**Kick-off: differential drive unit with suspension and powered lift-off**

Builders of tape-guided vehicles buy drive units from us and bolt them under their own chassis. They need one for vehicles of up to 300 kg gross. Two separately driven wheels must pull and steer the vehicle. Castors carry most of its weight.

Needs:
- Accelerate 300 kg at 0.5 m/s² on a level floor, and run at 0.55 m/s or more.
- 24 V battery supply, with 225 W of rated motor power in all.
- Take 60 kg of the vehicle's weight at ride height.
- Keep both wheels driving over long floor waves of 8 mm up or down, and over a 10 mm height difference between the wheels. Pass sills of 5 mm.
- Steer at least 80° each way.
- Read the magnetic floor tape in both directions of travel.
- On command, lift the wheels so that the vehicle can be pushed by hand: 8 mm clear when level, within 5 s, held without power. Neither wheel may touch if one side is pushed down.

Fit:
- Four M8 holes in the chassis, 278 mm across and 103 mm along the travel. Customers' holes stray by up to 4 mm across.
- The mounting face is 177 mm above the floor at ride height. Stay within 90 mm above it.
- At most 340 mm wide when running straight. Parts that steer stay inside a 470 mm circle. Fixed parts reach no more than 280 mm behind the steering axis.
- No more than 30 kg, since two people fit it from below.

The vehicles work in dry halls, on level floors without ramps. Customers service the units themselves, so wearing parts should be ones that any dealer stocks.

We plan 600 units a year. The works cost should stay under 1,200 euros, and tooling under 8,000 euros. Processes and suppliers are open.

## Design

I start with the pull. Rolling 300 kg at a resistance of 0.03 takes 88 N, and accelerating it at 0.5 m/s² takes 150 N, so I need 238 N at the floor. At 0.55 m/s that is 131 W. With 225 W allowed, two 100 W motors and a 25 W lift motor fit the budget.

**Where two motors and a column go**

The obvious layout puts each gearmotor in line with its wheel. A 100 W brushless motor with its gearhead is 110 mm long. Two of them, a 44 mm column foot between them and two 50 mm wheels make 364 mm, over the 340 allowed. So the motors lie ahead of and behind the column, facing opposite ways, and a chain takes each one's drive to its wheel. The two halves are alike, half a turn apart, so one gearmotor, wheel and cover serve both.

A toothed belt would run quieter, but it needs preload on an overhung shaft. An 06B-1 chain needs none, and any dealer has it. At 40 pitches the centres are 94.5 mm. The gearhead's 40:1 gives 62.5 rpm, which on a 130 mm wheel is only 0.43 m/s. Twenty-four teeth driving sixteen raise that to 0.64 m/s. Each wheel then gets 0.4 × 40 × 0.86 × 0.97 × 16/24 = 8.9 N m, against 238 × 0.065 / 2 = 7.7 needed. Both together pull 274 N.

The gearhead's shaft sits 18 mm below its centre, so the chain hangs 6.4 mm above the floor. With the shaft on top it would hang far higher. But the motors go in from below, and their notch would then reach 104 mm above the floor, in a wall that ends at 116.

**One column for steering, springing and lifting**

A slewing ring with a swing arm would do the first two jobs with two sets of bearings. A 35 mm column that turns and slides in one sleeve does both, for less money. At peak pull, 342 N at the floor, the lower bush carries 342 × 152 / 34 = 1.5 kN, or 1.7 MPa on its 35 × 26 mm. PTFE-lined bushes suit that.

The spring stands in the column's bore. At ride height it must carry 60 kg and the bracket's estimated 5.6 kg, about 645 N. A die spring of 21 N/mm, pressed in by 31 mm, gives 651 N. From there the wheels can drop 10 mm and rise 12. The force runs from 441 to 903 N, and the spring's 43 mm of deflection stays under its 48 limit. A thrust bearing above it keeps the swivel from winding it up.

A box fixed to the column would lift one wheel on an uneven floor, so it rocks on a 12 mm pin, 3° each way. That is 12.5 mm over the 238 mm track. The pin lies just above the box's centre of mass, so the lifted box hangs level.

A through axle would run into the column's foot. Each wheel therefore has a short axle, pressed into a steel block between two 10 mm cross plates. With 560 N on a wheel, the axle sees 560 × 64 / 791 = 45 MPa where it leaves the block. Sloped pads on the blocks meet the foot and end the rocking.

The wheels steer the box themselves: pulling opposite ways they give 2 × 137 × 0.119 = 33 N m. A lug on the sleeve stops the swivel at 90° against the front plate, where peak torque gives 41 N m.

**Lifting without a brake**

A screw jack over the column would need a brake or a self-locking thread, and only 25 mm of the permitted height is left above the cap. I use a crank with a 10 mm throw, whose roller lifts a disc on the column. At top dead centre it holds without power. The 20 mm stroke raises the wheels 10 mm off the floor, and half a turn at 10 rpm takes 3 s. About 100° into the stroke the spring and the 20.5 kg below it press with 889 N, which asks 889 × 0.01 × sin 100° = 8.8 N m, or 9.8 with friction in the bushes. The gearhead is rated at 10 and the motor peaks at 14. The roller pushes off centre and ahead of its support, so the crank has its own double-row bearing.

**Room for the swinging wheels**

The bracket is two folded hats, screwed brim to brim round the lift. At full travel and rock, a tread's top reaches 68 + 22 + 62 cos 3° + 140 sin 3° = 159 mm, and its inner face comes to about 90.8 mm from the column. So the lower hat's floor ends in a tongue of 85 mm radius, and beside it the walls stop at 162 to 164 mm. Its mounting slots run across the travel, to take up the customers' stray holes.

**Made at 600 a year**

A cast housing would need patterns and large machining set-ups. Laser-cut, folded S235 needs neither, and the cost aim settles it: the box's frame, the covers and the bracket are all sheet, from 3 to 5 mm. Dowels line up the cross plates and axle blocks, so folding errors don't reach the rocking stop. Shims do the same for the lift block between the two hats. Most round parts are turned from C45. The lifting disc is hardened 42CrMo4, because a roller runs on it. The lift block is milled aluminium. Only the wheel justifies a pattern and a mould: an iron core, sand cast with 2° of draft, and a polyurethane rubber tread 12.5 mm thick, poured round it and keyed in three grooves.

The gearmotors, chains, 6204 wheel bearings, spring, thrust bearing, cam follower, switches and tape sensors are bought. A sensor at each end reads the tape both ways. In the vehicle the cables rise between two uprights on the box and cross to the cap in a free loop of 250 mm.

**Assembly and service**

Column, pin, blocks and plates are joined first, and slide into the frame from below. Then each half in turn gets its motor, sprocket, wheel, chain and end cover. The bracket with its lift is lowered over the column, then come disc, nut, spring and seat. A press holds the cap down by 21 mm until its screws are in. A customer without one could have the cap thrown at him by 441 N, or by 861 with the lift up. Longer cap screws wouldn't let the spring out safely: the front ones stand 22 mm behind it, so the cap would tip and jam on them. Each unit therefore comes with an M5 rod, 220 mm long, three nuts and a wide washer. The rod goes down through cap, seat and spring into a thread in the column, as far as it will go. The lowest nut holds the cap while the screws come out, then lets it rise until the spring is free, and later draws it down again. The other two are locked together at the rod's top, where a spanner holds them meanwhile. Otherwise the rod could turn with the lowest nut and leave its 12.5 mm of thread before the spring is free. Even 861 N puts only 61 MPa on the rod. A warning beside the hole in the cap says that the rod goes in first. In service one screw frees a wheel once its end cover is off and its chain is open. Slots let a motor move 6 mm outward as the chain wears.

**Check against the brief**

The model that follows still has our own motor sprocket, not the stock one asked for here, and this holds up its release. The warning on the cap has still to be added to it.

- Pull and speed: met, 274 N and 0.64 m/s. In an 8 mm hollow the tyres need a grip of 238 / 684 = 0.35; to be tested.
- Supply: met, 24 V and 225 W. The motor drivers and the relay that stops the lift must be in the vehicle.
- Weight taken: not shown yet. 651 N less the bracket's 55 N is just over 60 kg, but the spring's rate can scatter by more than that 1%. Springs must be measured at 119 mm, and weak ones shimmed.
- Waves and height difference: met, 10 mm down, 12 up, 12.5 between wheels.
- Sills: missed from rest, to be tested with a run-up. The chains clear 5 mm by 1.4, less what the treads squash and wear, so the manual needs a wear limit for them. Climbing it from rest asks 852 × 0.025 = 21 N m of both wheels, over their rated 18 and just under their peak of 22, before the castors' share. With 63 × 0.06 = 4 for the drag of the 213 kg on the castors it fails, so the manual has the vehicle's control back off and take a run-up: at 0.55 m/s it has 45 J, and rising 5 mm takes 15.
- Steering: met, 90° each way.
- Tape: one sensor at each end, 19 mm above the floor; its reading at that height is to be tested.
- Lift: met, 10 mm in 3 s, held at dead centre. A wheel pushed down to the rocking stop still clears by 2.7 mm.
- Holes: met, the slots allow 6 mm either way.
- Room: met, the mounting face at 187 - 10 = 177 mm, 77.5 mm above it, 306 wide, a 433 mm circle, 250 behind the axis.
- Mass: 26.5 kg estimated; to be weighed.
- Dry halls: met with open chains and an unsealed box, which would not suit wet floors. Fingers could be drawn in where a chain meets its motor sprocket, so each end cover is folded back there as a side guard, which stands 92 mm above the floor and ends 5 mm from the tread. Above, where the rear leads cross, the chains stay open. A top guard that lets the leads pass has to be worked out before release, and without it a unit must not run on the bench with hands near it.
- Dealer-stocked wearing parts: met for chains and bearings, missed for treads and sprockets, which are ours. The motor sprocket must become a stock one, whose fit on the shaft and clear of the tread and the side guard has to be worked out. Will the buyer take treads and wheel sprockets from us?
- Cost and tooling: not costed; quotes must be set against the 1,200 and 8,000 euros before release. Sheet steel, two equal halves and catalogue parts serve them.

Some thin margins stay open. Sticky bushes or a stiff spring would take the lift above its rated torque for part of a stroke, so it needs a gearhead with a higher rating. I estimate about 210 MPa in the cap's front fold at full travel, close to the yield of S235; a strain test must confirm it. A skid, some 600 N at the floor, may just reach yield at one spot of the bracket, which must be made stronger there. The cable uprights pass the bracket by only 1.6 mm when the box is rocked at the swivel's stop; whether the folding tolerances leave that gap has to be worked out. Nothing in the unit holds a vehicle on a ramp.

design.py (build123d, millimetres) builds the pieces and their assembly, and ends with product, the parts list, where each made piece names the folder of its shop programs. Its other words: bodies: what moves as one, the first standing still; joins: how the copies of a body hold; joints: a tree, each at 0 in the pose drawn; stops: copies that meet at the end of a range; couples: gears, screws, belts and cables; followers: pushed along until they touch; springs: their two ends; cables: drawn only; order: each copy with the way it comes from, and how far; show: about six seconds of the product at work; stands: false if it is held, hung or bolted down; mounted: what a wall, door or bench holds; part_of: the larger machine; carries: the load of its use; yearly: how many are made in a year; spec: the ratings, loads, sizes and flows of such a product; drives: what moves each axis; tools: tool points with their payload; tolerances: datums, sizes and fits that matter, by piece. Part 1 of 3:

FILE: design.py
"""24 V differential drive unit for a tape-guided vehicle: two chain-driven wheels on a box that steers
itself about a sprung column, and a crank that lifts it off the floor. x: axle, -y: ahead, z: up."""
import math

from build123d import *


ON_Z = (Align.CENTER, Align.CENTER, Align.MIN)
UNDER_Z = (Align.CENTER, Align.CENTER, Align.MAX)
PITCH = {2: 0.4, 4: 0.7, 5: 0.8, 6: 1, 8: 1.25}  # ISO metric coarse
CLEAR = {4: 4.5, 5: 5.5, 6: 6.6, 8: 9}  # ISO 273 medium
WASHER = {4: (4.3, 9, 0.8), 5: (5.3, 10, 1), 6: (6.4, 12, 1.6), 8: (8.4, 16, 1.6)}  # ISO 7089: bore, outside, thickness
SPRING_WASHER = {6: (6.1, 11.8, 1.6), 8: (8.1, 14.8, 2)}  # DIN 127 B, pressed flat
NUT = {5: (8, 4.7), 8: (13, 6.8)}  # ISO 4032: across flats, height
HEAD = {2: (3.8, 1.5), 4: (7, 3), 5: (8.5, 4), 6: (10, 5), 8: (13, 6)}  # ISO 4762: head, key
SUNK_HEAD = (11.2, 3)  # ISO 10642 M5: head, key
SET_SCREW_L = 16  # ISO 4026 M5 and M6
LEAD, EDGE, CHAMFER = 0.5, 0.3, 1  # lead-in, broken edge, and chamfer on shaft ends and hubs
PRESS, SLIP = 0.02, 0.02  # by which a ball bearing's seat is undersize and a bush is sold oversize, and a shaft or dowel is smaller than the hole that it slides into

# ---- Wheels and axle
WHEEL_D, WHEEL_W, WHEEL_X = 130, 50, 94  # WHEEL_X: the inner face
AXLE_Z = WHEEL_D / 2
TREAD_EDGE = 4
RIM_D, RIM_BORE = 105, 90
RIM_GROOVES, RIM_GROOVE = (10, 25, 40), (4, 1.5)  # they key the tread: their middles; width, depth
HUB_D, HUB_SUNK, HUB_MOUTH = 59, 3, 35
BACK_HUB_D = 76
RECESS, BACK_RECESS, CAST_DRAFT, CAST_FILLET = 20, 10, 2, 3
WHEEL_BEARING = (20, 28.6, 47, 14)  # 6204: bore, inner ring, outside, width
HUB_LIP, SPIGOT_L, RING_FLOAT = 2.5, 2.8, 0.2  # lip and spigot hold the outer rings, without preloading them
BEARING_SEAT = WHEEL_W - HUB_SUNK - HUB_LIP
BEARING_Z = (SPIGOT_L + RING_FLOAT, BEARING_SEAT - WHEEL_BEARING[3])  # from the wheel's inner face
SPACER_D, SPACER_BORE, SPACER_L = 26, 20.2, BEARING_Z[1] - BEARING_Z[0] - WHEEL_BEARING[3]
HUB_PCD, HUB_SCREWS, HUB_TAP = 62, 4, 13  # M5
AXLE_D, STUB_D, STUB_L, STUB_PRESS = 25, 20, 29, 0.05  # each wheel has a short axle, whose stub is pressed into its block
AXLE_SHOULDER, AXLE_END = WHEEL_X + BEARING_Z[0], WHEEL_X + BEARING_SEAT - 0.5
END_WASHER_D, END_WASHER_T, END_TAP = 28, 3, 16

# ---- Box
FRAME_T, FRAME_X, FRAME_Y, FRAME_TOP, FRAME_FOOT = 4, 61, 157, 116, 17
WALL_IN = FRAME_X - FRAME_T
FRAME_HOLE, FRAME_CORNER = 80, 4
WINDOW_Y, WINDOW_TOP = 32, 92  # each wall is cut away behind the other side's motor
BEND_RELIEF, CORNER_GAP = 2, 0.5
SHAFT_NOTCH, AXLE_NOTCH = 42, 27  # the motors and the axles go in from below
SLACK_IN, TAKE_UP = 2, 6  # the motor slides in to join the chain, and out to take up 3 % of wear
TIE_HOLE, TIE_HOLE_AT = 4, (-150, 101)
LEAD_TIES = ((44, 98), (110, 98))  # they hold the leads above each window
CROSS_Y, CROSS_T, CROSS_CORNER = 24, 10, 5
CROSS_IN, CROSS_X = CROSS_Y - CROSS_T / 2, WALL_IN - 0.2  # play to go into the folded frame, whose walls then spring onto the plates
CROSS_NOTCH_W, STOP_NOTCH_W, CROSS_NOTCH_Z, CROSS_NOTCH_R = 70, 42, 81, 6  # the sleeve's lug passes the rear plate, and stops on the front one
CROSS_RELIEF_W, CROSS_RELIEF_H = 50, 4
TOP_SCREW_X, TOP_TAP = 44, 7.5
WALL_SCREW_Z, WALL_TAP = (97, 24), 12.5
COVER_T, COVER_X, COVER_Y, COVER_LAP = 3, 63, 190, 133
COVER_TOP = FRAME_TOP + COVER_T
EAR_X, EAR_TOP, EAR_BLEND, COVER_CORNER = 93, 68, 5, 2
GUARD_X, GUARD_TOP, GUARD_BACK, GUARD_GAP = 108, 92, -56, 5  # beside the motor sprocket the cover is folded back as a guard; GUARD_GAP: to the tread
COVER_SCREW = (40, 143)
SENSOR_SCREW, SPARE_HOLES = (76, 60), ((50.5, 60), (47, 52.5))  # x, z; the spare holes suit shorter sensors
SENSOR_W, SENSOR_H, SENSOR_DEEP, SENSOR_BODY, SENSOR_BACK, SENSOR_FOOT = 184, 47, 25, 27, 5, 19
UPRIGHT_T, UPRIGHT_X, UPRIGHT_Y, UPRIGHT_W, UPRIGHT_H, UPRIGHT_FOOT = 2, 6, -62, 12, 65, 22
UPRIGHT_SCREW_X, UPRIGHT_SLOTS, UPRIGHT_SLOT, UPRIGHT_CORNER = 16, (17, 55), (9, 4), 3

# ---- Drive gearmotor: frame 90, four M8 on a circle of 104, shaft 18 h7 with a key 6 x 6
MOTOR_SQ, MOTOR_BOLT, MOTOR_TAP = 90, 104 / 2 / math.sqrt(2), 20
GEARHEAD_L, MOTOR_L, MOTOR_BODY, MOTOR_WAIST = 58, 52, 84, 48
SHAFT_D, SHAFT_DROP, BOSS_D, BOSS_H, SHAFT_SHOULDER = 18, 18, 40, 5, 6
KEY, KEY_L, KEY_SUNK, KEY_TOP = 6, 25, 3.5, 11.8  # DIN 6885
GEARS = ((0.5, 20, 64), (0.8, 12, 45), (1, 12, 40))  # module, pinion, wheel of each stage: 40:1
GEAR_Z = ((-50, -43), (-42, -32), (-31, -15))
LAYSHAFTS = ((9.4, 18.8), (20, -1.4))
GEAR_ROOM, GEAR_FRONT, GEAR_PLATE = 82, 14, 6
SMALL_BEARING, NEEDLE_BEARING, ROTOR_BEARING, OUTPUT_BEARING = (6, 15, 5), (6, 10, 8), (10, 26, 8), (20, 37, 9)  # 696, HK0608, 6000, 6904
LAYSHAFT_BEARINGS = (SMALL_BEARING, NEEDLE_BEARING)  # in the case's front wall
TAIL_D = 10  # the output shaft, from its gear to its rear bearing
STATOR_D, STATOR_BORE, STATOR_Z, STATOR_TEETH, COIL_END = 76, 44, (-93, -74), 12, 5
MOTOR_FRONT, MOTOR_BACK, MOTOR_LID_D = 8, 8, 66
MOTOR_RPM, MOTOR_NM, GEARHEAD_YIELD, CHAIN_YIELD = 2500, 0.4, 0.86, 0.97

# ---- Chain 06B-1 (ISO 606)
CHAIN_P, CHAIN_LINKS, CHAIN_X = 9.525, 40, 78  # 3.35 from its pins to the motor bolts and 4.75 to the wheel's flange; a joining link may need 3.3
ROLLER_D, CHAIN_INNER, CHAIN_LINK_W, CHAIN_PIN, CHAIN_W, CHAIN_H, CHAIN_PLATE, CHAIN_PLATE_Z = 6.35, 5.72, 8.53, 3.28, 13.5, 8.26, 1.05, 4.84
JOINER_PIN, JOINER_CLIP = 2, (6.4, 0.6)  # the joining link: what its pins are longer; its spring clip's width and thickness
MOTOR_TEETH, WHEEL_TEETH, TOOTH_W = 24, 16, 5.3
SPROCKET_HUB, SPROCKET_L, SPROCKET_SET_Z = 56, 17.5, 8.5
SPROCKET_BOSS, SPROCKET_BACK = 30, WALL_IN + SHAFT_SHOULDER - CHAIN_X  # the end screw clamps this boss on the shaft's shoulder
SHAFT_L = CHAIN_X - TOOTH_W / 2 + SPROCKET_L - WALL_IN - 0.5
NECK_D, NECK_BORE, FLANGE_T, SPIGOT_BORE = 36, 26, 4.5, 38  # wheel sprocket: ISO 606 allows a neck of 38.5


def pitch_radius(teeth):
    return CHAIN_P / 2 / math.sin(math.pi / teeth)


def tip_radius(teeth):
    return round(pitch_radius(teeth) + 0.2 * CHAIN_P, 1)


def chain_slant(centres):
    return math.asin((pitch_radius(MOTOR_TEETH) - pitch_radius(WHEEL_TEETH)) / centres)


def chain_centres():
    """The distance between the sprockets at which the chain is just taut; the slots give it its sag."""
    centres = CHAIN_LINKS * CHAIN_P / 4
    for _ in range(20):
        a = chain_slant(centres)
        centres = (CHAIN_LINKS - MOTOR_TEETH * (0.5 + a / math.pi) - WHEEL_TEETH * (0.5 - a / math.pi)) * CHAIN_P / 2 / math.cos(a)
    return centres


CENTRES = chain_centres()
MOTOR_Y = math.sqrt(CENTRES**2 - SHAFT_DROP**2)

# ---- Column
COLUMN_D, COLUMN_PLAY = 35, 0.04  # f7 in the bush
FOOT_D, FOOT_Z, FOOT_FLAT, FOOT_SIDE = 48, (22, 83), 15.9, 22  # flats toward the pin's bushes and toward the axle blocks
PIN_D, PIN_L, PIN_Z, PIN_SCREW_L = 12, 60, 68, 12  # rocking pin, just above the box's centre of mass, so that the lifted box hangs level
PIN_PLAY, PIN_GROOVE = 0.03, (6, 0.5)  # f7 in its bushes; the groove for the set screw's tip: width, depth
ROCK = 3  # each way: 12.5 from wheel to wheel
AXLE_BLOCK_X, AXLE_BLOCK_Z, PAD_TOP = (25, 55), (22, 80), 42
DOWEL_D, DOWEL_L, DOWELS, THROUGH_SCREWS = 6, 55, ((33, 48), (48, 33)), ((48, 48), (33, 33))  # x, z: through both plates and each axle block
DOWEL_OVER = 0.01  # ISO 2338 m6, in the block's 6 H7
DOWEL_POSITION = 0.02  # the zone in which each dowel hole lies, so that the plates go over all four dowels at once
PIN_BUSH = (18, 12, 24, 3)  # ISO 2795: seat H7, length, flange, its thickness; its bore closes to H7 when pressed in
DISC_D, DISC_T, DISC_Z, DISC_BORE = 90, 9, 196.5, 30.2
DISC_RECESS = (52, 2)  # the nut lies in it
DISC_HOLE, DISC_HOLE_R, DISC_HOLE_DEEP, DISC_HOLE_ANGLES = 4, 36, 4, (225, 270, 315)
THREAD_D, THREAD_P, RELIEF_W, THREAD_RELIEF, UNDERCUT = 30, 1.5, 3, 1.1, 0.6
ROUND_NUT_D, ROUND_NUT_H, ROUND_NUT_SLOT = 45, 7, (5, 2)  # KM6
NUT_Z = DISC_Z + DISC_T - DISC_RECESS[1]
COLUMN_TOP = NUT_Z + ROUND_NUT_H
POCKET_D, POCKET_Z = 21, 107
SLEEVE_D, SLEEVE_Z, SLEEVE_SPIGOT, SLEEVE_FLANGE, SLEEVE_FLANGE_T, SLEEVE_PCD = 50, (107, 163), 52, 80, 8, 68
SLEEVE_SINK = (9.5, 5)  # the screws' heads lie in the flange
STOP_R, STOP_W, STOP_H, STOP_BLEND = 36, 38, 6, 9  # the lug that ends the swivel, inside the box
BUSH_D, BUSH_L, BUSH_FLANGE, BUSH_T = 39, 26, 47, 2  # ISO 3547, seat H7: a PTFE-lined bush in each end of the sleeve
SEAT_D, SEAT_Z, SEAT_PIN = 42, (236, 247), (9.6, 8)
THRUST = (15, 28, 9, 16, 4.762, 12)  # 51102: bore, outside, height, housing washer's bore, ball, balls
PILOT_L, PILOT_STEM = 7, 10
ROD_D, ROD_TAP, ROD_MOUTH = 5, 15, 5  # in service a threaded rod through pilot, seat and spring holds the cap to the column; ROD_MOUTH: the radius that catches its tip
SPRING_D, SPRING_WIRE, SPRING_COILS, SPRING_FREE, SPRING_RATE = 20, (4.8, 2.7), 33, 150, 21  # JIS B 5012 medium, N/mm; it may be pressed in by 48
SPRING_L = SEAT_Z[0] - POCKET_Z

# ---- Bracket
SWIVEL = 4
WING_T, WING_X, WING_Y, WING_TOP, WING_STEP, WING_CORNER, WING_BLEND, NOSE_BLEND = 5, 153, (-20, 121), 187, 101, 3, 6, 16
HAT_X, HAT_Y, FLOOR_TOP, WALL_BACK = 68, 13.5, 159, 111
FLOOR_Z = FLOOR_TOP - WING_T
FLOOR_R, TONGUE_W, TONGUE_CORNER = 85, 106, 6  # under the lift block the floor is a tongue that ends inside the treads' swing
FOLD_BACK, WALL_FOOT, WALL_SKIRT = 56, FLOOR_TOP + WING_T, 2  # behind the floor's folds the walls end higher, so that the treads pass under them at full travel and rock
MOUNT_X, MOUNT_Y, MOUNT_SLOT = 139, (-1, 102), (20, 9)  # for four M8 of the vehicle
CAP_T, CAP_TOP, CAP_X, CAP_BACK, CAP_NOSE, CAP_BLEND, CAP_CORNER = 4, 252, 96, 92, 45, 8, 2
CAP_UNDER = CAP_TOP - CAP_T
CAP_SCREW_X, CAP_SCREW_Y, CAP_HOLE, CAP_HOLE_Y = 88, (22, 81), 8, 42
LUG_T, LUG_W, LUG_L, LUG_H, LUG_Y, LUG_SLOT, LUG_CORNER = 1.5, 16, 14, 12.5, -16, (8, 4), 2
LUG_SLOT_Z = 8

# ---- Lift
BLOCK_W, BLOCK_T, BLOCK_Y, BLOCK_SCREW_X, BLOCK_TAP = 104, 16, 64, 30, 21
FOOT_SCREW_X, BLOCK_FOOT, BLOCK_RELIEF = 25, 64, 6  # its lower screws and its foot keep inside the treads' swing, and its lower corners rise over it
BLOCK_SHIM = (8, 14, 1)  # DIN 988, chosen at assembly to suit the folded pieces
CRANK_Z, THROW, CRANK_D, CRANK_T = 200, 10, 48, 17.5
CRANK_BEARING, CRANK_SEAT, CRANK_SHOULDER_D = (20, 25, 37, 13), 12, 23  # 3904: its two rows keep the roller's moment off the gearhead
CRANK_SHOULDER_Z = CRANK_BEARING[3] - CRANK_SEAT
CRANK_BACK = CRANK_SHOULDER_Z + 1
CRANK_SET_Z = 10
LOBE_R, LOBE_RISE, LOBE_TOP, LOBE_LAG, LOBE_DWELL = 12, 3.6, 6, 4, 30  # each switch trips 4 degrees before its dead centre, and stays tripped for 56
FOLLOWER_D, FOLLOWER_W, FOLLOWER_STUD, FOLLOWER_SHANK, FOLLOWER_TAP = 13, 9, 13, 5.5, 14.5  # cam follower CF5: its plain shank sits in 5 H7
# frame 70 gearhead of the high-strength kind, with hardened gears for 10 N m: four M5 on a circle of 82, spigot 30, shaft 12 with a key 4 x 4
LIFT_SQ, LIFT_BOLT, LIFT_OFFSET, LIFT_GEARHEAD, LIFT_TAP = 70, 29, 15, 42, 12
LIFT_BOSS, LIFT_SHAFT, LIFT_KEY = (30, 3), (12, 30), (4, 20, 2.5, 7.8)
LIFT_FLANGE_T, LIFT_CAN, LIFT_CAP = 8, (58, 98), (61, 22)
LIFT_BELL, SEAM, CAP_NOTCH, CAP_NOTCHES = 10, 0.6, (8, 2), 6  # the end bell between can and cap; the notches in the cap's rim: width, depth
COUNTERBORE = (10, 5.5)
SWITCH_X, SWITCH_HOLES, SWITCH_TAP = 36.2, 9.5, 6.5
SWITCH = (19.8, 10.2, 6.4, 2.9)  # length, height, thickness, holes above its foot
SWITCH_TAGS, SWITCH_TAG = (-8, 0.8, 8), (0.5, 6.4, 3.2)
LEVER_HINGE, LEVER, LEVER_REST, LEVER_STOP = (-8.6, 7.6), (16, 0.3, 3.6), 12.5, 2  # it switches at a slope of 5; the lobe takes its tip 0.4 further, of the 0.8 that it can go

# ---- Harness
MOTOR_CABLE, SENSOR_CABLE, PHASE, CORE, TIE_W, TIE_T = 7, 6, 2.3, 1.6, 3.6, 1.2
PLUG, PLUG_PITCH = (18, 10, 14), 4.2  # width, height, length
LIFT_PLUG, LIFT_PLUG_PITCH = (13, 7, 14), 3  # a smaller series, so that it can't be swapped with a drive motor's
PLUG_WALL = 1.2  # between two poles
MARKER, COLLAR, FERRULE = (5, 11), (4.4, 7), (1.8, 9)  # diameter, length
COLLAR_AT = MARKER[1] + 1
TIES = [((-80, -56, 129), (0, 0.95, 0.31), 24, 200), ((-72, -122, 120), (-0.1, 0.97, 0.2), 17, 95)]  # place, way, bundle, where the head points
# The cables as they are shipped: coiled and tied. Opened, each reaches through the swivel's loop and past the cap's lug
FRONT_MOTOR_RUN = [(-53, -126, 42), (-67, -132, 48), (-77, -141, 65), (-76, -147, 92), (-70, -138, 110), (-68, -121, 118), (-76, -84, 121), (-73, -57, 132), (-64, -30, 136),
                   (-52, 2, 139), (-65, 22, 147), (-86, 20, 155), (-100, 0, 155), (-91, -31, 144), (-86, -58, 134), (-88, -85, 138), (-90, -119, 127), (-88, -123, 102),
                   (-83, -105, 87), (-79, -80, 95), (-78, -54, 121), (-81, -31, 124), (-79, -2, 122), (-78, 15, 138), (-78, 11, 162), (-79, -16, 172), (-79, -39, 154),
                   (-79, -58, 137), (-79, -92, 130), (-76, -122, 118), (-77, -140, 113)]
FRONT_SENSOR_RUN = [(-25, -174, 46), (-30, -175, 62), (-48, -178, 80), (-70, -177, 92), (-84, -162, 99), (-83, -143, 117), (-71, -122, 125), (-61, -91, 125), (-72, -55, 125),
                    (-68, -28, 129), (-62, 7, 125), (-78, 21, 133), (-95, 14, 138), (-99, -11, 140), (-90, -34, 133), (-89, -56, 128), (-86, -86, 124), (-83, -113, 116),
                    (-76, -120, 91), (-70, -101, 78), (-67, -80, 90), (-75, -73, 113), (-80, -56, 128), (-78, -33, 135), (-69, -9, 142), (-81, 10, 145), (-101, 9, 145),
                    (-111, -12, 138), (-92, -35, 125), (-85, -54, 123), (-92, -79, 115), (-93, -98, 106)]
REAR_MOTOR_RUN = [(53, 126, 42), (68, 127, 39), (83, 131, 27), (102, 142, 6), (130, 144, 4), (155, 134, 4), (170, 113, 4), (164, 92, 8), (145, 84, 14), (123, 92, 13),
                  (102, 110, 9), (103, 135, 12), (128, 149, 11), (154, 134, 12), (168, 114, 13), (166, 87, 15), (145, 76, 18), (120, 90, 20), (106, 110, 17), (110, 128, 12),
                  (128, 139, 12), (152, 133, 21), (172, 114, 23), (167, 88, 23), (143, 79, 26), (119, 91, 29), (101, 96, 37), (88, 108, 48)]
REAR_SENSOR_RUN = [(25, 174, 46), (30, 175, 62), (46, 176, 76), (66, 168, 74), (78, 158, 59), (96, 148, 51), (111, 132, 25), (146, 107, 36), (121, 86, 59), (98, 115, 63),
                   (91, 143, 49), (100, 144, 23), (128, 133, 19), (144, 106, 27), (125, 92, 45), (97, 114, 45), (85, 146, 36), (103, 158, 7), (140, 154, 4), (168, 141, 3),
                   (186, 117, 3), (191, 92, 3), (182, 73, 3), (163, 69, 5), (144, 79, 8), (127, 80, 10)]
FRONT_ENDS = [((-88, -86, 62), (0, 0.74, -0.67)), ((-97, -120, 77), (0, 1, -0.06)), ((-90, -116, 72), (0, 0.08, -1)), ((-82, -99, 76), (0, -0.54, -0.84)),
              ((-95, -123, 85), (0, -0.3, -0.95)), ((-88, -124, 78), (0, -1, 0.14)), ((-84, -122, 70), (0, -0.93, -0.37))]  # each ferrule's tail and way
PLUG_ENDS = [((-76, -164, 109), (0, -1, -0.15)), ((84, 122, 66), (-0.1, 0.6, 0.8)), ((-57, 119, 175), (0, 1, 0))]  # front motor, rear motor, lift


def pairs(x, y):
    return [(sx * x, sy * y) for sx in (1, -1) for sy in (1, -1)]


def at_angle(radius, degrees):
    return radius * math.cos(math.radians(degrees)), radius * math.sin(math.radians(degrees))


def near(sketch, *points):
    """The corners of a sketch at these points."""
    return [min(sketch.vertices(), key=lambda v: math.dist((v.X, v.Y), p)) for p in points]


def half_section(points):
    """A face of (radius, z) points to revolve; a third number rounds that corner."""
    with BuildSketch() as section:
        Polygon(*[p[:2] for p in points], align=None)
        for p in points:
            if len(p) > 2:
                fillet(near(section, p[:2]), p[2])
    return Plane.XZ * section.sketch


def bent_section(path, t):
    """The section of sheet t thick that is folded square along its middle line, inside radius t."""
    points = [Vector(*p) for p in path]
    normals = [(b - a).normalized().rotate(Axis.Z, 90) for a, b in zip(points, points[1:])]
    shifts = [normals[0], *(a + b for a, b in zip(normals, normals[1:])), normals[-1]]
    left, right = ([tuple(p + s * (side * t / 2))[:2] for p, s in zip(points, shifts)] for side in (1, -1))
    with BuildSketch() as section:
        Polygon(*right, *left[::-1], align=None)
        for k in range(1, len(points) - 1):
            inner, outer = (left, right) if normals[k - 1].cross(normals[k]).Z > 0 else (right, left)
            fillet(near(section, inner[k]), t)
            fillet(near(section, outer[k]), 2 * t)
    return section.sketch


def tapped(d, depth):
    """A blind tapped hole down from z = 0: the thread, and the tap drill three pitches deeper."""
    core, floor = (d - PITCH[d]) / 2, -depth - 3 * PITCH[d]
    with BuildPart() as hole:
        revolve(half_section([(0, 0), (d / 2, 0), (d / 2, -depth), (core, -depth), (core, floor), (0, floor - core * math.tan(math.radians(20)))]), Axis.Z)
    return hole.part


def facing(origin, way):
    """A place whose z points that way."""
    return Location(Plane(origin, z_dir=way))


# ================================================================ Box
def channel_path(outside):
    wall, top = outside - FRAME_T / 2, FRAME_TOP - FRAME_T / 2
    return [(-wall, FRAME_FOOT), (-wall, top), (wall, top), (wall, FRAME_FOOT)]


FRAME_BEND = 2 * FRAME_T + BEND_RELIEF  # how far each corner's relief reaches from the outside
MOTOR_BOLTS = [(-MOTOR_Y + y, AXLE_Z + z) for y, z in pairs(MOTOR_BOLT, MOTOR_BOLT)]
SLACK_SLOT, SLOT_SHIFT = SLACK_IN + TAKE_UP, (SLACK_IN - TAKE_UP) / 2
MOTOR_SLOTS = [(y + SLOT_SHIFT, z) for y, z in MOTOR_BOLTS]
WALL_HOLES = [(side * CROSS_Y, z) for side in (1, -1) for z in WALL_SCREW_Z]
UPRIGHT_HOLES = [(side * UPRIGHT_SCREW_X, UPRIGHT_Y) for side in (1, -1)]


def make_frame():
    with BuildPart() as frame:
        extrude(Plane.XZ * bent_section(channel_path(FRAME_X), FRAME_T), FRAME_Y - FRAME_BEND, both=True)
        extrude(Plane.YZ * bent_section(channel_path(FRAME_Y), FRAME_T), FRAME_X - FRAME_BEND, both=True)
        with BuildSketch(Plane.XY.offset(FRAME_FOOT)):  # below the reliefs the four walls close up to each other
            with GridLocations(2 * FRAME_X - FRAME_T, 0, 2, 1):
                Rectangle(FRAME_T, 2 * FRAME_Y)
            with GridLocations(0, 2 * FRAME_Y - FRAME_T, 1, 2):
                Rectangle(2 * (WALL_IN - CORNER_GAP), FRAME_T)
        extrude(amount=FRAME_TOP - FRAME_BEND - FRAME_FOOT)
        for side in (1, -1):  # the walls are alike, half a turn apart
            with BuildSketch(Plane((side * WALL_IN, 0, 0), x_dir=(0, side, 0), z_dir=(side, 0, 0))):
                with Locations((WINDOW_Y, 0)):
                    RectangleRounded(FRAME_Y, WINDOW_TOP, FRAME_CORNER, align=Align.MIN)
                with Locations((-MOTOR_Y, 0)):
                    SlotCenterToCenter(2 * (AXLE_Z - SHAFT_DROP), SHAFT_NOTCH, rotation=90)
                with Locations((SLOT_SHIFT - MOTOR_Y, AXLE_Z - SHAFT_DROP)):
                    SlotCenterToCenter(SLACK_SLOT, SHAFT_NOTCH)
                with Locations(*MOTOR_SLOTS):
                    SlotCenterToCenter(SLACK_SLOT, CLEAR[8])
                SlotCenterToCenter(2 * AXLE_Z, AXLE_NOTCH, rotation=90)
                with Locations(*WALL_HOLES):
                    Circle(CLEAR[5] / 2)
                with Locations(TIE_HOLE_AT, *LEAD_TIES):
                    Circle(TIE_HOLE / 2)
            extrude(amount=FRAME_T, mode=Mode.SUBTRACT)
        with BuildSketch(Plane.XY.offset(FRAME_TOP)):
            Circle(FRAME_HOLE / 2)
            with Locations(*pairs(TOP_SCREW_X, CROSS_Y)):
                Circle(CLEAR[5] / 2)
            with Locations(*pairs(*COVER_SCREW)):
                Circle(6 / 2)  # M6
            with Locations(*UPRIGHT_HOLES):
                Circle(4 / 2)  # M4
        extrude(amount=-FRAME_T, mode=Mode.SUBTRACT)
    return frame.part


CROSS_TOP = FRAME_TOP - FRAME_T


def mirrored(points):
    return [(side * x, z) for side in (1, -1) for x, z in points]


def notched_plate(notch, screw_hole):
    """Lies flat: y is the product's z, and z = 0 the face toward the column."""
    with BuildPart() as plate:
        with BuildSketch() as outline:
            with Locations((0, FRAME_FOOT)):
                Rectangle(2 * CROSS_X, CROSS_TOP - FRAME_FOOT, align=(Align.CENTER, Align.MIN))
            chamfer(outline.vertices().group_by(Axis.Y)[-1], CROSS_CORNER)  # leads it into the frame, and clears the bends
            with Locations((0, CROSS_TOP)):
                RectangleRounded(notch, 2 * (CROSS_TOP - CROSS_NOTCH_Z), CROSS_NOTCH_R, mode=Mode.SUBTRACT)
            with Locations((0, FRAME_FOOT)):
                RectangleRounded(CROSS_RELIEF_W, 2 * CROSS_RELIEF_H, CROSS_RELIEF_H - 1, mode=Mode.SUBTRACT)
        extrude(amount=-CROSS_T)
        with Locations((0, PIN_Z, 0)):
            CounterSinkHole(PIN_BUSH[0] / 2, PIN_BUSH[0] / 2 + LEAD, counter_sink_angle=90)
        with Locations(*mirrored(DOWELS)):
            CounterSinkHole((DOWEL_D + SLIP) / 2, DOWEL_D / 2 + LEAD, counter_sink_angle=90)
        with Locations(*mirrored(THROUGH_SCREWS)):
            Hole(screw_hole / 2)
        for side in (1, -1):
            with Locations(facing((side * TOP_SCREW_X, CROSS_TOP, -CROSS_T / 2), (0, 1, 0))):
                add(tapped(5, TOP_TAP), mode=Mode.SUBTRACT)
            with Locations(*[facing((side * CROSS_X, z, -CROSS_T / 2), (side, 0, 0)) for z in WALL_SCREW_Z]):
                add(tapped(5, WALL_TAP), mode=Mode.SUBTRACT)
    return plate.part


def make_cross_plate():
    return notched_plate(CROSS_NOTCH_W, CLEAR[6])


def make_stop_plate():
    return notched_plate(STOP_NOTCH_W, 6)  # M6


def pad_x(z):
    """Where the side of the column's foot lies when the box has rocked to its stop."""
    return (FOOT_SIDE + (PIN_Z - z) * math.sin(math.radians(ROCK))) / math.cos(math.radians(ROCK))


def axle_block_outline():
    (inner, outer), (low, high) = AXLE_BLOCK_X, AXLE_BLOCK_Z
    return [(outer, low), (pad_x(low), low), (pad_x(PAD_TOP), PAD_TOP), (inner, PIN_Z), (inner, high), (outer, high)]


def make_axle_block():
    """Lies flat like the plates, which it spaces and lines up. It carries one axle, and its pad ends the rocking"""
    with BuildPart() as block:
        with BuildSketch():
            Polygon(*axle_block_outline()[::-1], align=None)
        extrude(amount=CROSS_IN, both=True)
        with Locations(*[(x, y, CROSS_IN) for x, y in DOWELS]):
            CounterSinkHole(DOWEL_D / 2, DOWEL_D / 2 + LEAD, counter_sink_angle=90)
        with Locations(*THROUGH_SCREWS):
            Hole(CLEAR[6] / 2)
        with Locations(facing((AXLE_BLOCK_X[1], AXLE_Z, 0), (1, 0, 0))):
            CounterSinkHole(STUB_D / 2, STUB_D / 2 + CHAMFER, counter_sink_angle=90)
    return block.part


COVER_PATH = [(-COVER_LAP, COVER_TOP - COVER_T / 2), (-COVER_Y + COVER_T / 2, COVER_TOP - COVER_T / 2), (-COVER_Y + COVER_T / 2, FRAME_FOOT)]
GUARD_PATH = [(COVER_X, -COVER_Y + COVER_T / 2), (GUARD_X - COVER_T / 2, -COVER_Y + COVER_T / 2), (GUARD_X - COVER_T / 2, GUARD_BACK)]


def make_end_cover():
    with BuildPart() as cover:
        extrude(Plane.YZ * bent_section(COVER_PATH, COVER_T), EAR_X, both=True)
        extrude(Plane.XY * bent_section(GUARD_PATH, COVER_T), GUARD_TOP, both=True)
        with BuildSketch(Plane.XZ) as front:
            with Locations((0, FRAME_FOOT)):
                RectangleRounded(2 * EAR_X, EAR_TOP - FRAME_FOOT, COVER_CORNER, align=(Align.CENTER, Align.MIN))
                Rectangle(2 * COVER_X, COVER_TOP, align=(Align.CENTER, Align.MIN))
                Rectangle(GUARD_X, GUARD_TOP - FRAME_FOOT, align=Align.MIN)
            fillet(near(front, (COVER_X, GUARD_TOP), (-COVER_X, EAR_TOP)), EAR_BLEND)
            with Locations(*[(side * x, z) for side in (1, -1) for x, z in (SENSOR_SCREW, *SPARE_HOLES)]):
                Circle(CLEAR[4] / 2, mode=Mode.SUBTRACT)
        extrude(amount=COVER_Y + 1, mode=Mode.INTERSECT)
        with BuildSketch(Plane.YZ):  # the guard ends short of the tread
            with Locations((0, AXLE_Z)):
                Circle(WHEEL_D / 2 + GUARD_GAP)
        extrude(amount=GUARD_X, mode=Mode.SUBTRACT)
        with Locations(*[(side * COVER_SCREW[0], -COVER_SCREW[1], COVER_TOP) for side in (1, -1)]):
            Hole(CLEAR[6] / 2, COVER_T)
    return cover.part


UPRIGHT_PATH = [(UPRIGHT_FOOT, UPRIGHT_T / 2), (UPRIGHT_X - UPRIGHT_T / 2, UPRIGHT_T / 2), (UPRIGHT_X - UPRIGHT_T / 2, UPRIGHT_H)]


def make_upright():
    """Anchor for the cable ties. At the swivel's stops it stands 7.5 from the bracket, and 1.6 with the box rocked."""
    with BuildPart() as upright:
        extrude(Plane.XZ * bent_section(UPRIGHT_PATH, UPRIGHT_T), UPRIGHT_W / 2, both=True)
        edges = upright.edges()
        fillet(edges.filter_by(Axis.X).group_by(Axis.Z)[-1] + edges.filter_by(Axis.Z).group_by(Axis.X)[-1], UPRIGHT_CORNER)
        with BuildSketch(Plane.YZ):
            with Locations(*[(0, z) for z in UPRIGHT_SLOTS]):
                SlotOverall(*UPRIGHT_SLOT, rotation=90)
        extrude(amount=UPRIGHT_X, mode=Mode.SUBTRACT)
        with Locations((UPRIGHT_SCREW_X, 0, UPRIGHT_T)):
            Hole(CLEAR[4] / 2, UPRIGHT_T)
    return upright.part


def make_tape_sensor():
    """Its back lies on y = 0, with two M4 inserts."""
    with BuildPart() as sensor:
        with BuildSketch(Plane.YZ) as section:
            Rectangle(SENSOR_DEEP, SENSOR_BODY, align=Align.MIN)
            Rectangle(SENSOR_BACK, SENSOR_H, align=Align.MIN)
            fillet(section.vertices(), 1)
        extrude(amount=SENSOR_W / 2, both=True)
        with Locations(*[facing((side * SENSOR_SCREW[0], 0, SENSOR_SCREW[1] - SENSOR_FOOT), (0, -1, 0)) for side in (1, -1)]):
            Hole(4 / 2, SENSOR_BACK)
    return sensor.part


# ================================================================ Wheels
def wheel_recess(hub_d, hub_z, face, floor):
    """Section of the cast ring between hub and rim, from the hub outward."""
    lean = math.tan(math.radians(CAST_DRAFT))
    return [(hub_d / 2, hub_z), (hub_d / 2 + lean * abs(hub_z - floor), floor, CAST_FILLET), (RIM_BORE / 2 - lean * abs(face - floor), floor, CAST_FILLET), (RIM_BORE / 2, face)]


HUB_FACE = WHEEL_W - HUB_SUNK
HUB_BORE = WHEEL_BEARING[2] - PRESS
CORE_BORE = [(HUB_MOUTH / 2 + LEAD, HUB_FACE), (HUB_MOUTH / 2, HUB_FACE - LEAD), (HUB_MOUTH / 2, BEARING_SEAT), (HUB_BORE / 2, BEARING_SEAT), (HUB_BORE / 2, LEAD), (HUB_BORE / 2 + LEAD, 0)]
RIM_FACE = [(RIM_D / 2, 0), *[(RIM_D / 2 - sunk * RIM_GROOVE[1], z + side * RIM_GROOVE[0] / 2) for z in RIM_GROOVES for side, sunk in ((-1, 0), (-1, 1), (1, 1), (1, 0))], (RIM_D / 2, WHEEL_W)]


def make_wheel_core():
    with BuildPart() as core:
        revolve(half_section([*CORE_BORE, *wheel_recess(BACK_HUB_D, 0, 0, BACK_RECESS), *RIM_FACE, *wheel_recess(HUB_D, HUB_FACE, WHEEL_W, WHEEL_W - RECESS)[::-1]]), Axis.Z)
        with Locations(Rot(180, 0, 0)), PolarLocations(HUB_PCD / 2, HUB_SCREWS):
            add(tapped(5, HUB_TAP), mode=Mode.SUBTRACT)
    return core.part


def make_tread():
    with BuildPart() as tread:
        revolve(half_section([(WHEEL_D / 2, 0, TREAD_EDGE), (WHEEL_D / 2, WHEEL_W, TREAD_EDGE), *RIM_FACE[::-1]]), Axis.Z)
    return tread.part


def make_bearing_spacer():
    with BuildPart() as spacer:
        Cylinder(SPACER_D / 2, SPACER_L, align=ON_Z)
        Hole(SPACER_BORE / 2)
        chamfer(spacer.edges().filter_by(GeomType.CIRCLE), EDGE)
    return spacer.part


def make_end_washer():
    with BuildPart() as washer:
        Cylinder(END_WASHER_D / 2, END_WASHER_T, align=ON_Z)
        chamfer(washer.edges().sort_by(Axis.Z)[-1], LEAD)
        Hole(CLEAR[6] / 2)
    return washer.part


AXLE_R, STUB_R, JOURNAL_R = AXLE_D / 2, (STUB_D + STUB_PRESS) / 2, (WHEEL_BEARING[0] - SLIP) / 2  # g6: the outer rings turn
AXLE_ROOT = AXLE_BLOCK_X[1]
AXLE_START = AXLE_ROOT - STUB_L
AXLE_STUB = [(STUB_R - CHAMFER, AXLE_START), (STUB_R, AXLE_START + CHAMFER), (STUB_R, AXLE_ROOT), (AXLE_R, AXLE_ROOT)]
AXLE_JOURNAL = [(JOURNAL_R - CHAMFER, AXLE_END), (JOURNAL_R, AXLE_END - CHAMFER), (JOURNAL_R, AXLE_SHOULDER), (AXLE_R - LEAD, AXLE_SHOULDER), (AXLE_R, AXLE_SHOULDER - LEAD)]


def make_axle():
    with BuildPart() as axle:
        revolve(half_section([(0, AXLE_START), *AXLE_STUB, *AXLE_JOURNAL[::-1], (0, AXLE_END)]), Axis.Z)
        with Locations((0, 0, AXLE_END)):
            add(tapped(6, END_TAP), mode=Mode.SUBTRACT)
    return axle.part


# ================================================================ Chain drive
def tooth_gap(teeth):
    """Half an ISO 606 gap on +x: the floor, the end of the roller's seat, a point on the flank, and its end above the tips."""
    seat, flank = 0.52 * ROLLER_D, 0.12 * ROLLER_D * (teeth + 2)
    span, centre = 70 - 45 / teeth, Vector(pitch_radius(teeth), 0)
    outward = Vector(*at_angle(1, 180 - span))
    pivot, reach = centre + outward * (seat + flank), tip_radius(teeth) + 0.3
    turn = math.atan2(pivot.Y, pivot.X) - math.acos((pivot.length**2 + reach**2 - flank**2) / (2 * pivot.length * reach))
    end, tip = centre + outward * seat, Vector(*at_angle(reach, math.degrees(turn)))
    return [(p.X, p.Y) for p in (centre - Vector(seat, 0), end, pivot + ((end + tip) / 2 - pivot).normalized() * flank, tip)]


def tooth_gaps(teeth):
    floor, end, flank, tip = tooth_gap(teeth)
    with BuildSketch() as gap:
        with BuildLine():
            ThreePointArc(end, floor, (end[0], -end[1]))
            for side in (1, -1):
                ThreePointArc(*[(x, side * y) for x, y in (end, flank, tip)])
            Polyline(tip, (tip[0] + 1, tip[1]), (tip[0] + 1, -tip[1]), (tip[0], -tip[1]))
        make_face()
    with BuildSketch() as gaps:
        with PolarLocations(0, teeth):
            add(gap.sketch)
    return gaps.sketch


def tooth_section(teeth):
    """The rim's section: the teeth narrow toward their tips."""
    tip, taper = tip_radius(teeth), 1.2
    return [(tip - 4.5, -TOOTH_W / 2), (tip, taper - TOOTH_W / 2), (tip, TOOTH_W / 2 - taper), (tip - 4.5, TOOTH_W / 2)]


SPROCKET_FACE = SPROCKET_L - TOOTH_W / 2


def make_motor_sprocket():
    bore, boss, hub = SHAFT_D / 2, SPROCKET_BOSS / 2, SPROCKET_HUB / 2
    with BuildPart() as sprocket:
        revolve(half_section([(bore, SPROCKET_BACK + EDGE), (bore + EDGE, SPROCKET_BACK), (boss - CHAMFER, SPROCKET_BACK), (boss, SPROCKET_BACK + CHAMFER), (boss, -TOOTH_W / 2), *tooth_section(MOTOR_TEETH),
                              (hub, TOOTH_W / 2), (hub, SPROCKET_FACE - CHAMFER), (hub - CHAMFER, SPROCKET_FACE), (bore, SPROCKET_FACE)]), Axis.Z)
        extrude(tooth_gaps(MOTOR_TEETH), TOOTH_W / 2, both=True, mode=Mode.SUBTRACT)
        Box(KEY_TOP, KEY, 2 * SPROCKET_L, align=(Align.MIN, Align.CENTER, Align.CENTER), mode=Mode.SUBTRACT)
        with Locations(facing((0, 0, SPROCKET_SET_Z), (1, 0, 0))):
            Cylinder(6 / 2, hub, align=ON_Z, mode=Mode.SUBTRACT)  # M6 set screw on the key
    return sprocket.part


FLANGE_FACE = WHEEL_X - CHAIN_X
SPIGOT_R = (HUB_BORE - 0.04) / 2


def make_wheel_sprocket():
    """Its spigot centres it in the hub and holds the bearings in"""
    back, top, flange = FLANGE_FACE - FLANGE_T, FLANGE_FACE + SPIGOT_L, BACK_HUB_D / 2
    with BuildPart() as sprocket:
        revolve(half_section([(NECK_BORE / 2, -TOOTH_W / 2), *tooth_section(WHEEL_TEETH), (NECK_D / 2, TOOTH_W / 2), (NECK_D / 2, back), (flange, back), (flange, FLANGE_FACE), (SPIGOT_R, FLANGE_FACE),
                              (SPIGOT_R, top - LEAD), (SPIGOT_R - LEAD, top), (SPIGOT_BORE / 2, top), (SPIGOT_BORE / 2, FLANGE_FACE), (NECK_BORE / 2, FLANGE_FACE)]), Axis.Z)
        extrude(tooth_gaps(WHEEL_TEETH), TOOTH_W / 2, both=True, mode=Mode.SUBTRACT)
        with Locations(facing((0, 0, back), (0, 0, -1))), PolarLocations(HUB_PCD / 2, HUB_SCREWS):  # each lies behind a gap of the teeth
            CounterSinkHole(CLEAR[5] / 2, SUNK_HEAD[0] / 2, FLANGE_T, 90)
    return sprocket.part


SLANT = math.degrees(chain_slant(CENTRES))
CHAIN_RUN = CENTRES * math.cos(math.radians(SLANT)) / CHAIN_P  # pitches in each straight run
JOINER_AT = CHAIN_LINKS // 2 + 1  # on the lower run


def chain_links():
    """The place of each link: the motor sprocket is at the origin, the wheel's on +x."""
    large, small, wrap = pitch_radius(MOTOR_TEETH), pitch_radius(WHEEL_TEETH), WHEEL_TEETH * (0.5 - SLANT / 180)
    pins = []
    for s in range(CHAIN_LINKS):
        if s < CHAIN_RUN:
            pins.append(Vector(*at_angle(large, 90 - SLANT)) + Vector(*at_angle(s * CHAIN_P, -SLANT)))
        elif s < CHAIN_RUN + wrap:
            pins.append(Vector(CENTRES, 0) + Vector(*at_angle(small, 90 - SLANT - (s - CHAIN_RUN) * 360 / WHEEL_TEETH)))
        elif s < 2 * CHAIN_RUN + wrap:
            pins.append(Vector(CENTRES, 0) + Vector(*at_angle(small, SLANT - 90)) - Vector(*at_angle((s - CHAIN_RUN - wrap) * CHAIN_P, SLANT)))
        else:
            pins.append(Vector(*at_angle(large, SLANT - 90 - (s - 2 * CHAIN_RUN - wrap) * 360 / MOTOR_TEETH)))
    return [Location((p + q) / 2, (0, 0, math.degrees(math.atan2(q.Y - p.Y, q.X - p.X)))) for p, q in zip(pins, pins[1:] + pins[:1])]


def make_chain():
    """The inner links with their rollers, and the outer links with their pins; one of these is the joining link, with its clip outward."""
    with BuildPart() as inner:
        with BuildSketch(Plane.XY.offset(CHAIN_INNER / 2), Plane.XY.offset(-CHAIN_LINK_W / 2)):
            SlotCenterToCenter(CHAIN_P, CHAIN_H)
        extrude(amount=(CHAIN_LINK_W - CHAIN_INNER) / 2)
        with GridLocations(CHAIN_P, 0, 2, 1):
            Cylinder(ROLLER_D / 2, CHAIN_INNER)
    with BuildPart() as outer:
        with BuildSketch(*[Plane.XY.offset(side * CHAIN_PLATE_Z) for side in (1, -1)]):
            SlotCenterToCenter(CHAIN_P, CHAIN_H)
        extrude(amount=CHAIN_PLATE / 2, both=True)
        with GridLocations(CHAIN_P, 0, 2, 1):
            Cylinder(CHAIN_PIN / 2, CHAIN_W)
    with BuildPart() as joiner:
        add(outer.part)
        with Locations((0, 0, CHAIN_W / 2)), GridLocations(CHAIN_P, 0, 2, 1):
            Cylinder(CHAIN_PIN / 2, JOINER_PIN, align=ON_Z)
        with BuildSketch(Plane.XY.offset(CHAIN_PLATE_Z + CHAIN_PLATE / 2)):
            SlotCenterToCenter(CHAIN_P, JOINER_CLIP[0])
            Rectangle(CHAIN_P + JOINER_CLIP[0], CHAIN_PIN / 2, align=(Align.MIN, Align.CENTER), mode=Mode.SUBTRACT)
        extrude(amount=JOINER_CLIP[1])
    links = [joiner if k == JOINER_AT else (inner, outer)[k % 2] for k in range(CHAIN_LINKS)]
    with BuildPart() as chain:
        add([link.part.solid().moved(place) for link, place in zip(links, chain_links())])
    return chain.part


# ================================================================ Drive gearmotor, a bought unit: z = 0 is its mounting face
OUTPUT_AT = (0, -SHAFT_DROP)
GEAR_AXES = ((0, 0), *LAYSHAFTS, OUTPUT_AT)
MOTOR_END = -GEARHEAD_L - MOTOR_L
KEY_Z = SHAFT_L - 1 - KEY_L / 2


def make_gear_case():
    with BuildPart() as case:
        with BuildSketch():
            RectangleRounded(MOTOR_SQ, MOTOR_SQ, 4)
        extrude(amount=-GEARHEAD_L)
        chamfer(case.faces().sort_by(Axis.Z)[-1].edges(), 1.5)
        with Locations(OUTPUT_AT):
            Cylinder(BOSS_D / 2, BOSS_H, align=ON_Z)
            Hole(OUTPUT_BEARING[0] / 2 + 0.2)
        with BuildSketch(Plane.XY.offset(-GEAR_FRONT)):
            RectangleRounded(GEAR_ROOM, GEAR_ROOM, 28)
        extrude(amount=-GEARHEAD_L, mode=Mode.SUBTRACT)
        with Locations((*OUTPUT_AT, -GEAR_FRONT)):
            Cylinder(OUTPUT_BEARING[1] / 2, OUTPUT_BEARING[2], align=ON_Z, mode=Mode.SUBTRACT)
        for axis, (_, outside, width) in zip(LAYSHAFTS, LAYSHAFT_BEARINGS):
            with Locations((*axis, -GEAR_FRONT)):
                Cylinder(outside / 2, width, align=ON_Z, mode=Mode.SUBTRACT)
        with Locations(*pairs(MOTOR_BOLT, MOTOR_BOLT)):
            Cylinder(8 / 2, MOTOR_TAP, align=UNDER_Z, mode=Mode.SUBTRACT)  # M8
    return case.part


def make_gear_plate():
    with BuildPart() as plate:
        with BuildSketch(Plane.XY.offset(-GEARHEAD_L)):
            RectangleRounded(GEAR_ROOM, GEAR_ROOM, 28)
            Circle(ROTOR_BEARING[0] / 2 + 1, mode=Mode.SUBTRACT)
            with Locations(*GEAR_AXES[1:]):
                Circle(SMALL_BEARING[1] / 2, mode=Mode.SUBTRACT)
        extrude(amount=GEAR_PLATE)
    return plate.part


def gear_radius(stage, which):
    return GEARS[stage][0] * GEARS[stage][which] / 2 - 0.1


def make_layshaft(stage):
    """The wheel of one stage and the pinion of the next."""
    with BuildPart() as shaft:
        with Locations((0, 0, -GEARHEAD_L + 1)):
            Cylinder(SMALL_BEARING[0] / 2, GEARHEAD_L - 1 - GEAR_FRONT + LAYSHAFT_BEARINGS[stage][2] - 0.5, align=ON_Z)
        for step, which in ((stage, 2), (stage + 1, 1)):
            with BuildSketch(Plane.XY.offset(GEAR_Z[step][0])):
                Circle(gear_radius(step, which))
            extrude(amount=GEAR_Z[step][1] - GEAR_Z[step][0])
    return shaft.part


def make_output_shaft():
    (low, high), gear, small, seat, end = GEAR_Z[2], gear_radius(2, 2), SMALL_BEARING[0] / 2, OUTPUT_BEARING[0] / 2, (SHAFT_D - SLIP) / 2
    tail, step = TAIL_D / 2, GEAR_PLATE - GEARHEAD_L + LEAD
    with BuildPart() as shaft:
        revolve(half_section([(0, 1 - GEARHEAD_L), (small, 1 - GEARHEAD_L), (small, step), (tail, step), (tail, low), (gear, low), (gear, high), (seat, high),
                              (seat, SHAFT_SHOULDER), (end, SHAFT_SHOULDER), (end, SHAFT_L - LEAD), (end - LEAD, SHAFT_L), (0, SHAFT_L)]), Axis.Z)
        with BuildSketch(Plane.YZ.offset(SHAFT_D / 2 - KEY_SUNK)):
            with Locations((0, KEY_Z)):
                SlotOverall(KEY_L, KEY, rotation=90)
        extrude(amount=KEY, mode=Mode.SUBTRACT)
        with Locations((0, 0, SHAFT_L)):
            add(tapped(6, END_TAP), mode=Mode.SUBTRACT)
    return shaft.part

def make_motor_case():
    with BuildPart() as case:
        with BuildSketch(Plane.XY.offset(-GEARHEAD_L)):
            RectangleRounded(MOTOR_SQ, MOTOR_SQ, 4)
        extrude(amount=-MOTOR_FRONT)
        with BuildSketch(Plane.XY.offset(-GEARHEAD_L)) as body:
            Rectangle(MOTOR_BODY, MOTOR_WAIST)
            Rectangle(MOTOR_WAIST, MOTOR_BODY)
            Circle(MOTOR_BODY / 2 - 0.5)
            fillet(body.vertices(), 2)
        extrude(amount=-MOTOR_L)
        with BuildSketch(Plane.XY.offset(-GEARHEAD_L - MOTOR_FRONT)):
            Circle(STATOR_D / 2)
        extrude(amount=MOTOR_FRONT + MOTOR_BACK - MOTOR_L, mode=Mode.SUBTRACT)
        Hole(ROTOR_BEARING[1] / 2)
        with Locations((0, 0, MOTOR_END)):
            Cylinder(MOTOR_LID_D / 2, 1, align=ON_Z, mode=Mode.SUBTRACT)
    return case.part


def make_motor_lid():
    with BuildPart() as lid:
        with Locations((0, 0, MOTOR_END + 1)):
            Cylinder(MOTOR_LID_D / 2, 1.5, align=UNDER_Z)
    return lid.part


STATOR_YOKE, STATOR_TOOTH = 5, 5


def make_stator():
    with BuildPart() as stator:
        with BuildSketch(Plane.XY.offset(STATOR_Z[0])):
            Circle(STATOR_D / 2)
            Circle(STATOR_D / 2 - STATOR_YOKE, mode=Mode.SUBTRACT)
            with PolarLocations(STATOR_BORE / 2, STATOR_TEETH):
                Rectangle((STATOR_D - STATOR_BORE) / 2 - 1, STATOR_TOOTH, align=(Align.MIN, Align.CENTER))
        extrude(amount=STATOR_Z[1] - STATOR_Z[0])
    return stator.part


def make_winding():
    stack = STATOR_Z[1] - STATOR_Z[0]
    with BuildPart() as winding:
        with BuildSketch(*[Plane.YZ.rotated((0, 0, 360 * k / STATOR_TEETH)).offset(STATOR_BORE / 2 + 1.5) for k in range(STATOR_TEETH)]):
            with Locations((0, sum(STATOR_Z) / 2)):
                RectangleRounded(STATOR_TOOTH + 7, stack + 2 * COIL_END, 3)
                Rectangle(STATOR_TOOTH, stack, mode=Mode.SUBTRACT)
        extrude(amount=8.5)
        with BuildSketch(Plane.XY.offset(STATOR_Z[0] - COIL_END)):
            Circle(STATOR_BORE / 2 + 9)
            Circle(STATOR_BORE / 2 + 3, mode=Mode.SUBTRACT)
        extrude(amount=2)  # the links from coil to coil
    return winding.part


def make_hall_board():
    with BuildPart() as board:
        with BuildSketch(Plane.XY.offset(MOTOR_END + MOTOR_BACK)):
            Circle(MOTOR_LID_D / 2)
            Circle(ROTOR_BEARING[1] / 2 + 1, mode=Mode.SUBTRACT)
        extrude(amount=1.6)
        with Locations((0, 0, MOTOR_END + MOTOR_BACK + 1.6)), PolarLocations(STATOR_BORE / 2 - 3, 3):
            Box(3, 4, 5, align=ON_Z)
    return board.part


def make_rotor():
    shaft, magnet, pinion = ROTOR_BEARING[0] / 2, STATOR_BORE / 2 - 0.5, gear_radius(0, 1)
    with BuildPart() as rotor:
        revolve(half_section([(0, MOTOR_END + 2), (shaft, MOTOR_END + 2), (shaft, STATOR_Z[0]), (magnet, STATOR_Z[0]), (magnet, STATOR_Z[1]), (shaft, STATOR_Z[1]), (shaft, GEAR_PLATE - GEARHEAD_L),
                              (pinion, GEAR_PLATE - GEARHEAD_L), (pinion, GEAR_Z[0][1]), (0, GEAR_Z[0][1])]), Axis.Z)
    return rotor.part


# ================================================================ Column
JOURNAL = (COLUMN_D - COLUMN_PLAY) / 2
RELIEF_Z = NUT_Z - RELIEF_W - 1


def make_column():
    foot, neck = FOOT_D / 2, THREAD_D / 2
    with BuildPart() as column:
        revolve(half_section([(0, FOOT_Z[0]), (foot - CHAMFER, FOOT_Z[0]), (foot, FOOT_Z[0] + CHAMFER), (foot, FOOT_Z[1]), (JOURNAL - UNDERCUT, FOOT_Z[1]), (JOURNAL - UNDERCUT, FOOT_Z[1] + RELIEF_W), (JOURNAL, FOOT_Z[1] + RELIEF_W),
                              (JOURNAL, DISC_Z - LEAD), (JOURNAL - LEAD, DISC_Z), (neck, DISC_Z), (neck, RELIEF_Z), (neck - THREAD_RELIEF, RELIEF_Z), (neck - THREAD_RELIEF, RELIEF_Z + RELIEF_W), (neck, RELIEF_Z + RELIEF_W),
                              (neck, COLUMN_TOP - CHAMFER), (neck - CHAMFER, COLUMN_TOP), (POCKET_D / 2, COLUMN_TOP), (POCKET_D / 2, POCKET_Z), (ROD_MOUTH, POCKET_Z), (0, POCKET_Z - ROD_MOUTH)]), Axis.Z)
        with Locations((0, 0, POCKET_Z)):
            add(tapped(ROD_D, ROD_TAP), mode=Mode.SUBTRACT)
        with BuildSketch(Plane.XY.offset(FOOT_Z[0])):
            Circle(FOOT_D)
            Rectangle(2 * FOOT_SIDE, 2 * FOOT_FLAT, mode=Mode.SUBTRACT)
        extrude(amount=FOOT_Z[1] - FOOT_Z[0], mode=Mode.SUBTRACT)
        with Locations(facing((0, 0, PIN_Z), (0, 1, 0))):
            Hole(PIN_D / 2)
        with Locations(facing((0, 0, PIN_Z), (1, 0, 0))):
            Cylinder(6 / 2, FOOT_SIDE, align=ON_Z, mode=Mode.SUBTRACT)  # M6 set screw on the pin
    return column.part


PIN_R = (PIN_D - PIN_PLAY) / 2
PIN_WAIST = PIN_R - PIN_GROOVE[1]


def make_rocking_pin():
    with BuildPart() as pin:
        Cylinder(PIN_R, PIN_L)
        chamfer(pin.edges().filter_by(GeomType.CIRCLE), CHAMFER)
        with BuildSketch():
            Circle(PIN_D)
            Circle(PIN_WAIST, mode=Mode.SUBTRACT)
        extrude(amount=PIN_GROOVE[0] / 2, both=True, mode=Mode.SUBTRACT)
    return pin.part


def make_lifting_disc():
    with BuildPart() as disc:
        Cylinder(DISC_D / 2, DISC_T, align=ON_Z)
        Hole(DISC_BORE / 2)
        chamfer(disc.edges().filter_by(GeomType.CIRCLE), LEAD)
        with Locations((0, 0, DISC_T)):
            Cylinder(DISC_RECESS[0] / 2, DISC_RECESS[1], align=UNDER_Z, mode=Mode.SUBTRACT)
        chamfer(disc.edges().filter_by(GeomType.CIRCLE).filter_by(lambda edge: abs(edge.radius - DISC_RECESS[0] / 2) < 0.01).sort_by(Axis.Z)[0], CHAMFER)
        with Locations(*[(*at_angle(DISC_HOLE_R, a), DISC_T) for a in DISC_HOLE_ANGLES]):
            Hole(DISC_HOLE / 2, DISC_HOLE_DEEP)  # for a pin spanner, while the nut is tightened
    return disc.part


def make_round_nut():
    with BuildPart() as nut:
        Cylinder(ROUND_NUT_D / 2, ROUND_NUT_H, align=ON_Z)
        chamfer(nut.edges().sort_by(Axis.Z)[-1], 2.5)
        Hole(THREAD_D / 2)
        with PolarLocations(ROUND_NUT_D / 2, 4, 45):
            Box(2 * ROUND_NUT_SLOT[1], ROUND_NUT_SLOT[0], 3 * ROUND_NUT_H, mode=Mode.SUBTRACT)
    return nut.part


SLEEVE_FLANGE_Z = FLOOR_Z - SLEEVE_FLANGE_T
SLEEVE_BOLTS = [at_angle(SLEEVE_PCD / 2, a) for a in (45, 135, 225, 315)]


def stop_lug():
    """The outline of the sleeve's lower end; the lug points astern."""
    with BuildSketch() as lug:
        Circle(STOP_R)
        Rectangle(STOP_W, STOP_R + 1, align=(Align.CENTER, Align.MIN), mode=Mode.INTERSECT)
        Circle(SLEEVE_D / 2)
        fillet(near(lug, (STOP_W / 2, SLEEVE_D / 4), (-STOP_W / 2, SLEEVE_D / 4)), STOP_BLEND)
    return lug.sketch


def make_sleeve():
    (low, high), bush, tube, spigot, flange = SLEEVE_Z, BUSH_D / 2, SLEEVE_D / 2, SLEEVE_SPIGOT / 2, SLEEVE_FLANGE / 2
    with BuildPart() as sleeve:
        revolve(half_section([(bush + BUSH_T, low), (tube, low), (tube, SLEEVE_FLANGE_Z), (flange - LEAD, SLEEVE_FLANGE_Z), (flange, SLEEVE_FLANGE_Z + LEAD), (flange, FLOOR_Z), (spigot, FLOOR_Z),
                              (spigot, high - LEAD), (spigot - LEAD, high), (bush + BUSH_T, high), (bush, high - BUSH_T), (bush, low + BUSH_T)]), Axis.Z)
        with BuildSketch(Plane.XY.offset(low)):
            add(stop_lug())
            Circle(tube - 1, mode=Mode.SUBTRACT)
        extrude(amount=STOP_H)
        with Locations(*[facing((x, y, SLEEVE_FLANGE_Z), (0, 0, -1)) for x, y in SLEEVE_BOLTS]):
            CounterBoreHole(CLEAR[5] / 2, SLEEVE_SINK[0] / 2, SLEEVE_SINK[1], SLEEVE_FLANGE_T)
    return sleeve.part


def make_column_bush():
    """Its flange seats on z = 0."""
    bore, outside = COLUMN_D / 2, (BUSH_D + PRESS) / 2
    with BuildPart() as bush:
        revolve(half_section([(bore, BUSH_T - BUSH_L), (outside - EDGE, BUSH_T - BUSH_L), (outside, BUSH_T - BUSH_L + CHAMFER), (outside, 0), (BUSH_FLANGE / 2, 0), (BUSH_FLANGE / 2, BUSH_T), (bore, BUSH_T, 0.9 * BUSH_T)]), Axis.Z)
    return bush.part


THRUST_Z = CAP_UNDER - THRUST[2]
THRUST_POCKET = THRUST[1] + 0.5


def make_spring_seat():
    """Holds the thrust bearing, and guides the top of the spring."""
    (low, high), pin, tip, seat = SEAT_Z, SEAT_PIN[0] / 2, SEAT_Z[0] - SEAT_PIN[1], SEAT_D / 2
    with BuildPart() as part:
        revolve(half_section([(CLEAR[ROD_D] / 2, tip), (pin - CHAMFER, tip), (pin, tip + CHAMFER), (pin, low), (seat - LEAD, low), (seat, low + LEAD), (seat, high), (THRUST_POCKET / 2 + LEAD, high), (THRUST_POCKET / 2, high - LEAD), (THRUST_POCKET / 2, THRUST_Z), (CLEAR[ROD_D] / 2, THRUST_Z)]), Axis.Z)
    return part.part


PILOT_R, STEM_R = (THRUST[0] - 0.02) / 2, (PILOT_STEM + 0.04) / 2  # the stem is pressed into the cap


def make_bearing_pilot():
    with BuildPart() as pilot:
        revolve(half_section([(CLEAR[ROD_D] / 2, -PILOT_L), (PILOT_R - LEAD, -PILOT_L), (PILOT_R, LEAD - PILOT_L), (PILOT_R, 0), (STEM_R, 0), (STEM_R, CAP_T - LEAD), (STEM_R - LEAD, CAP_T), (CLEAR[ROD_D] / 2, CAP_T)]), Axis.Z)
    return pilot.part
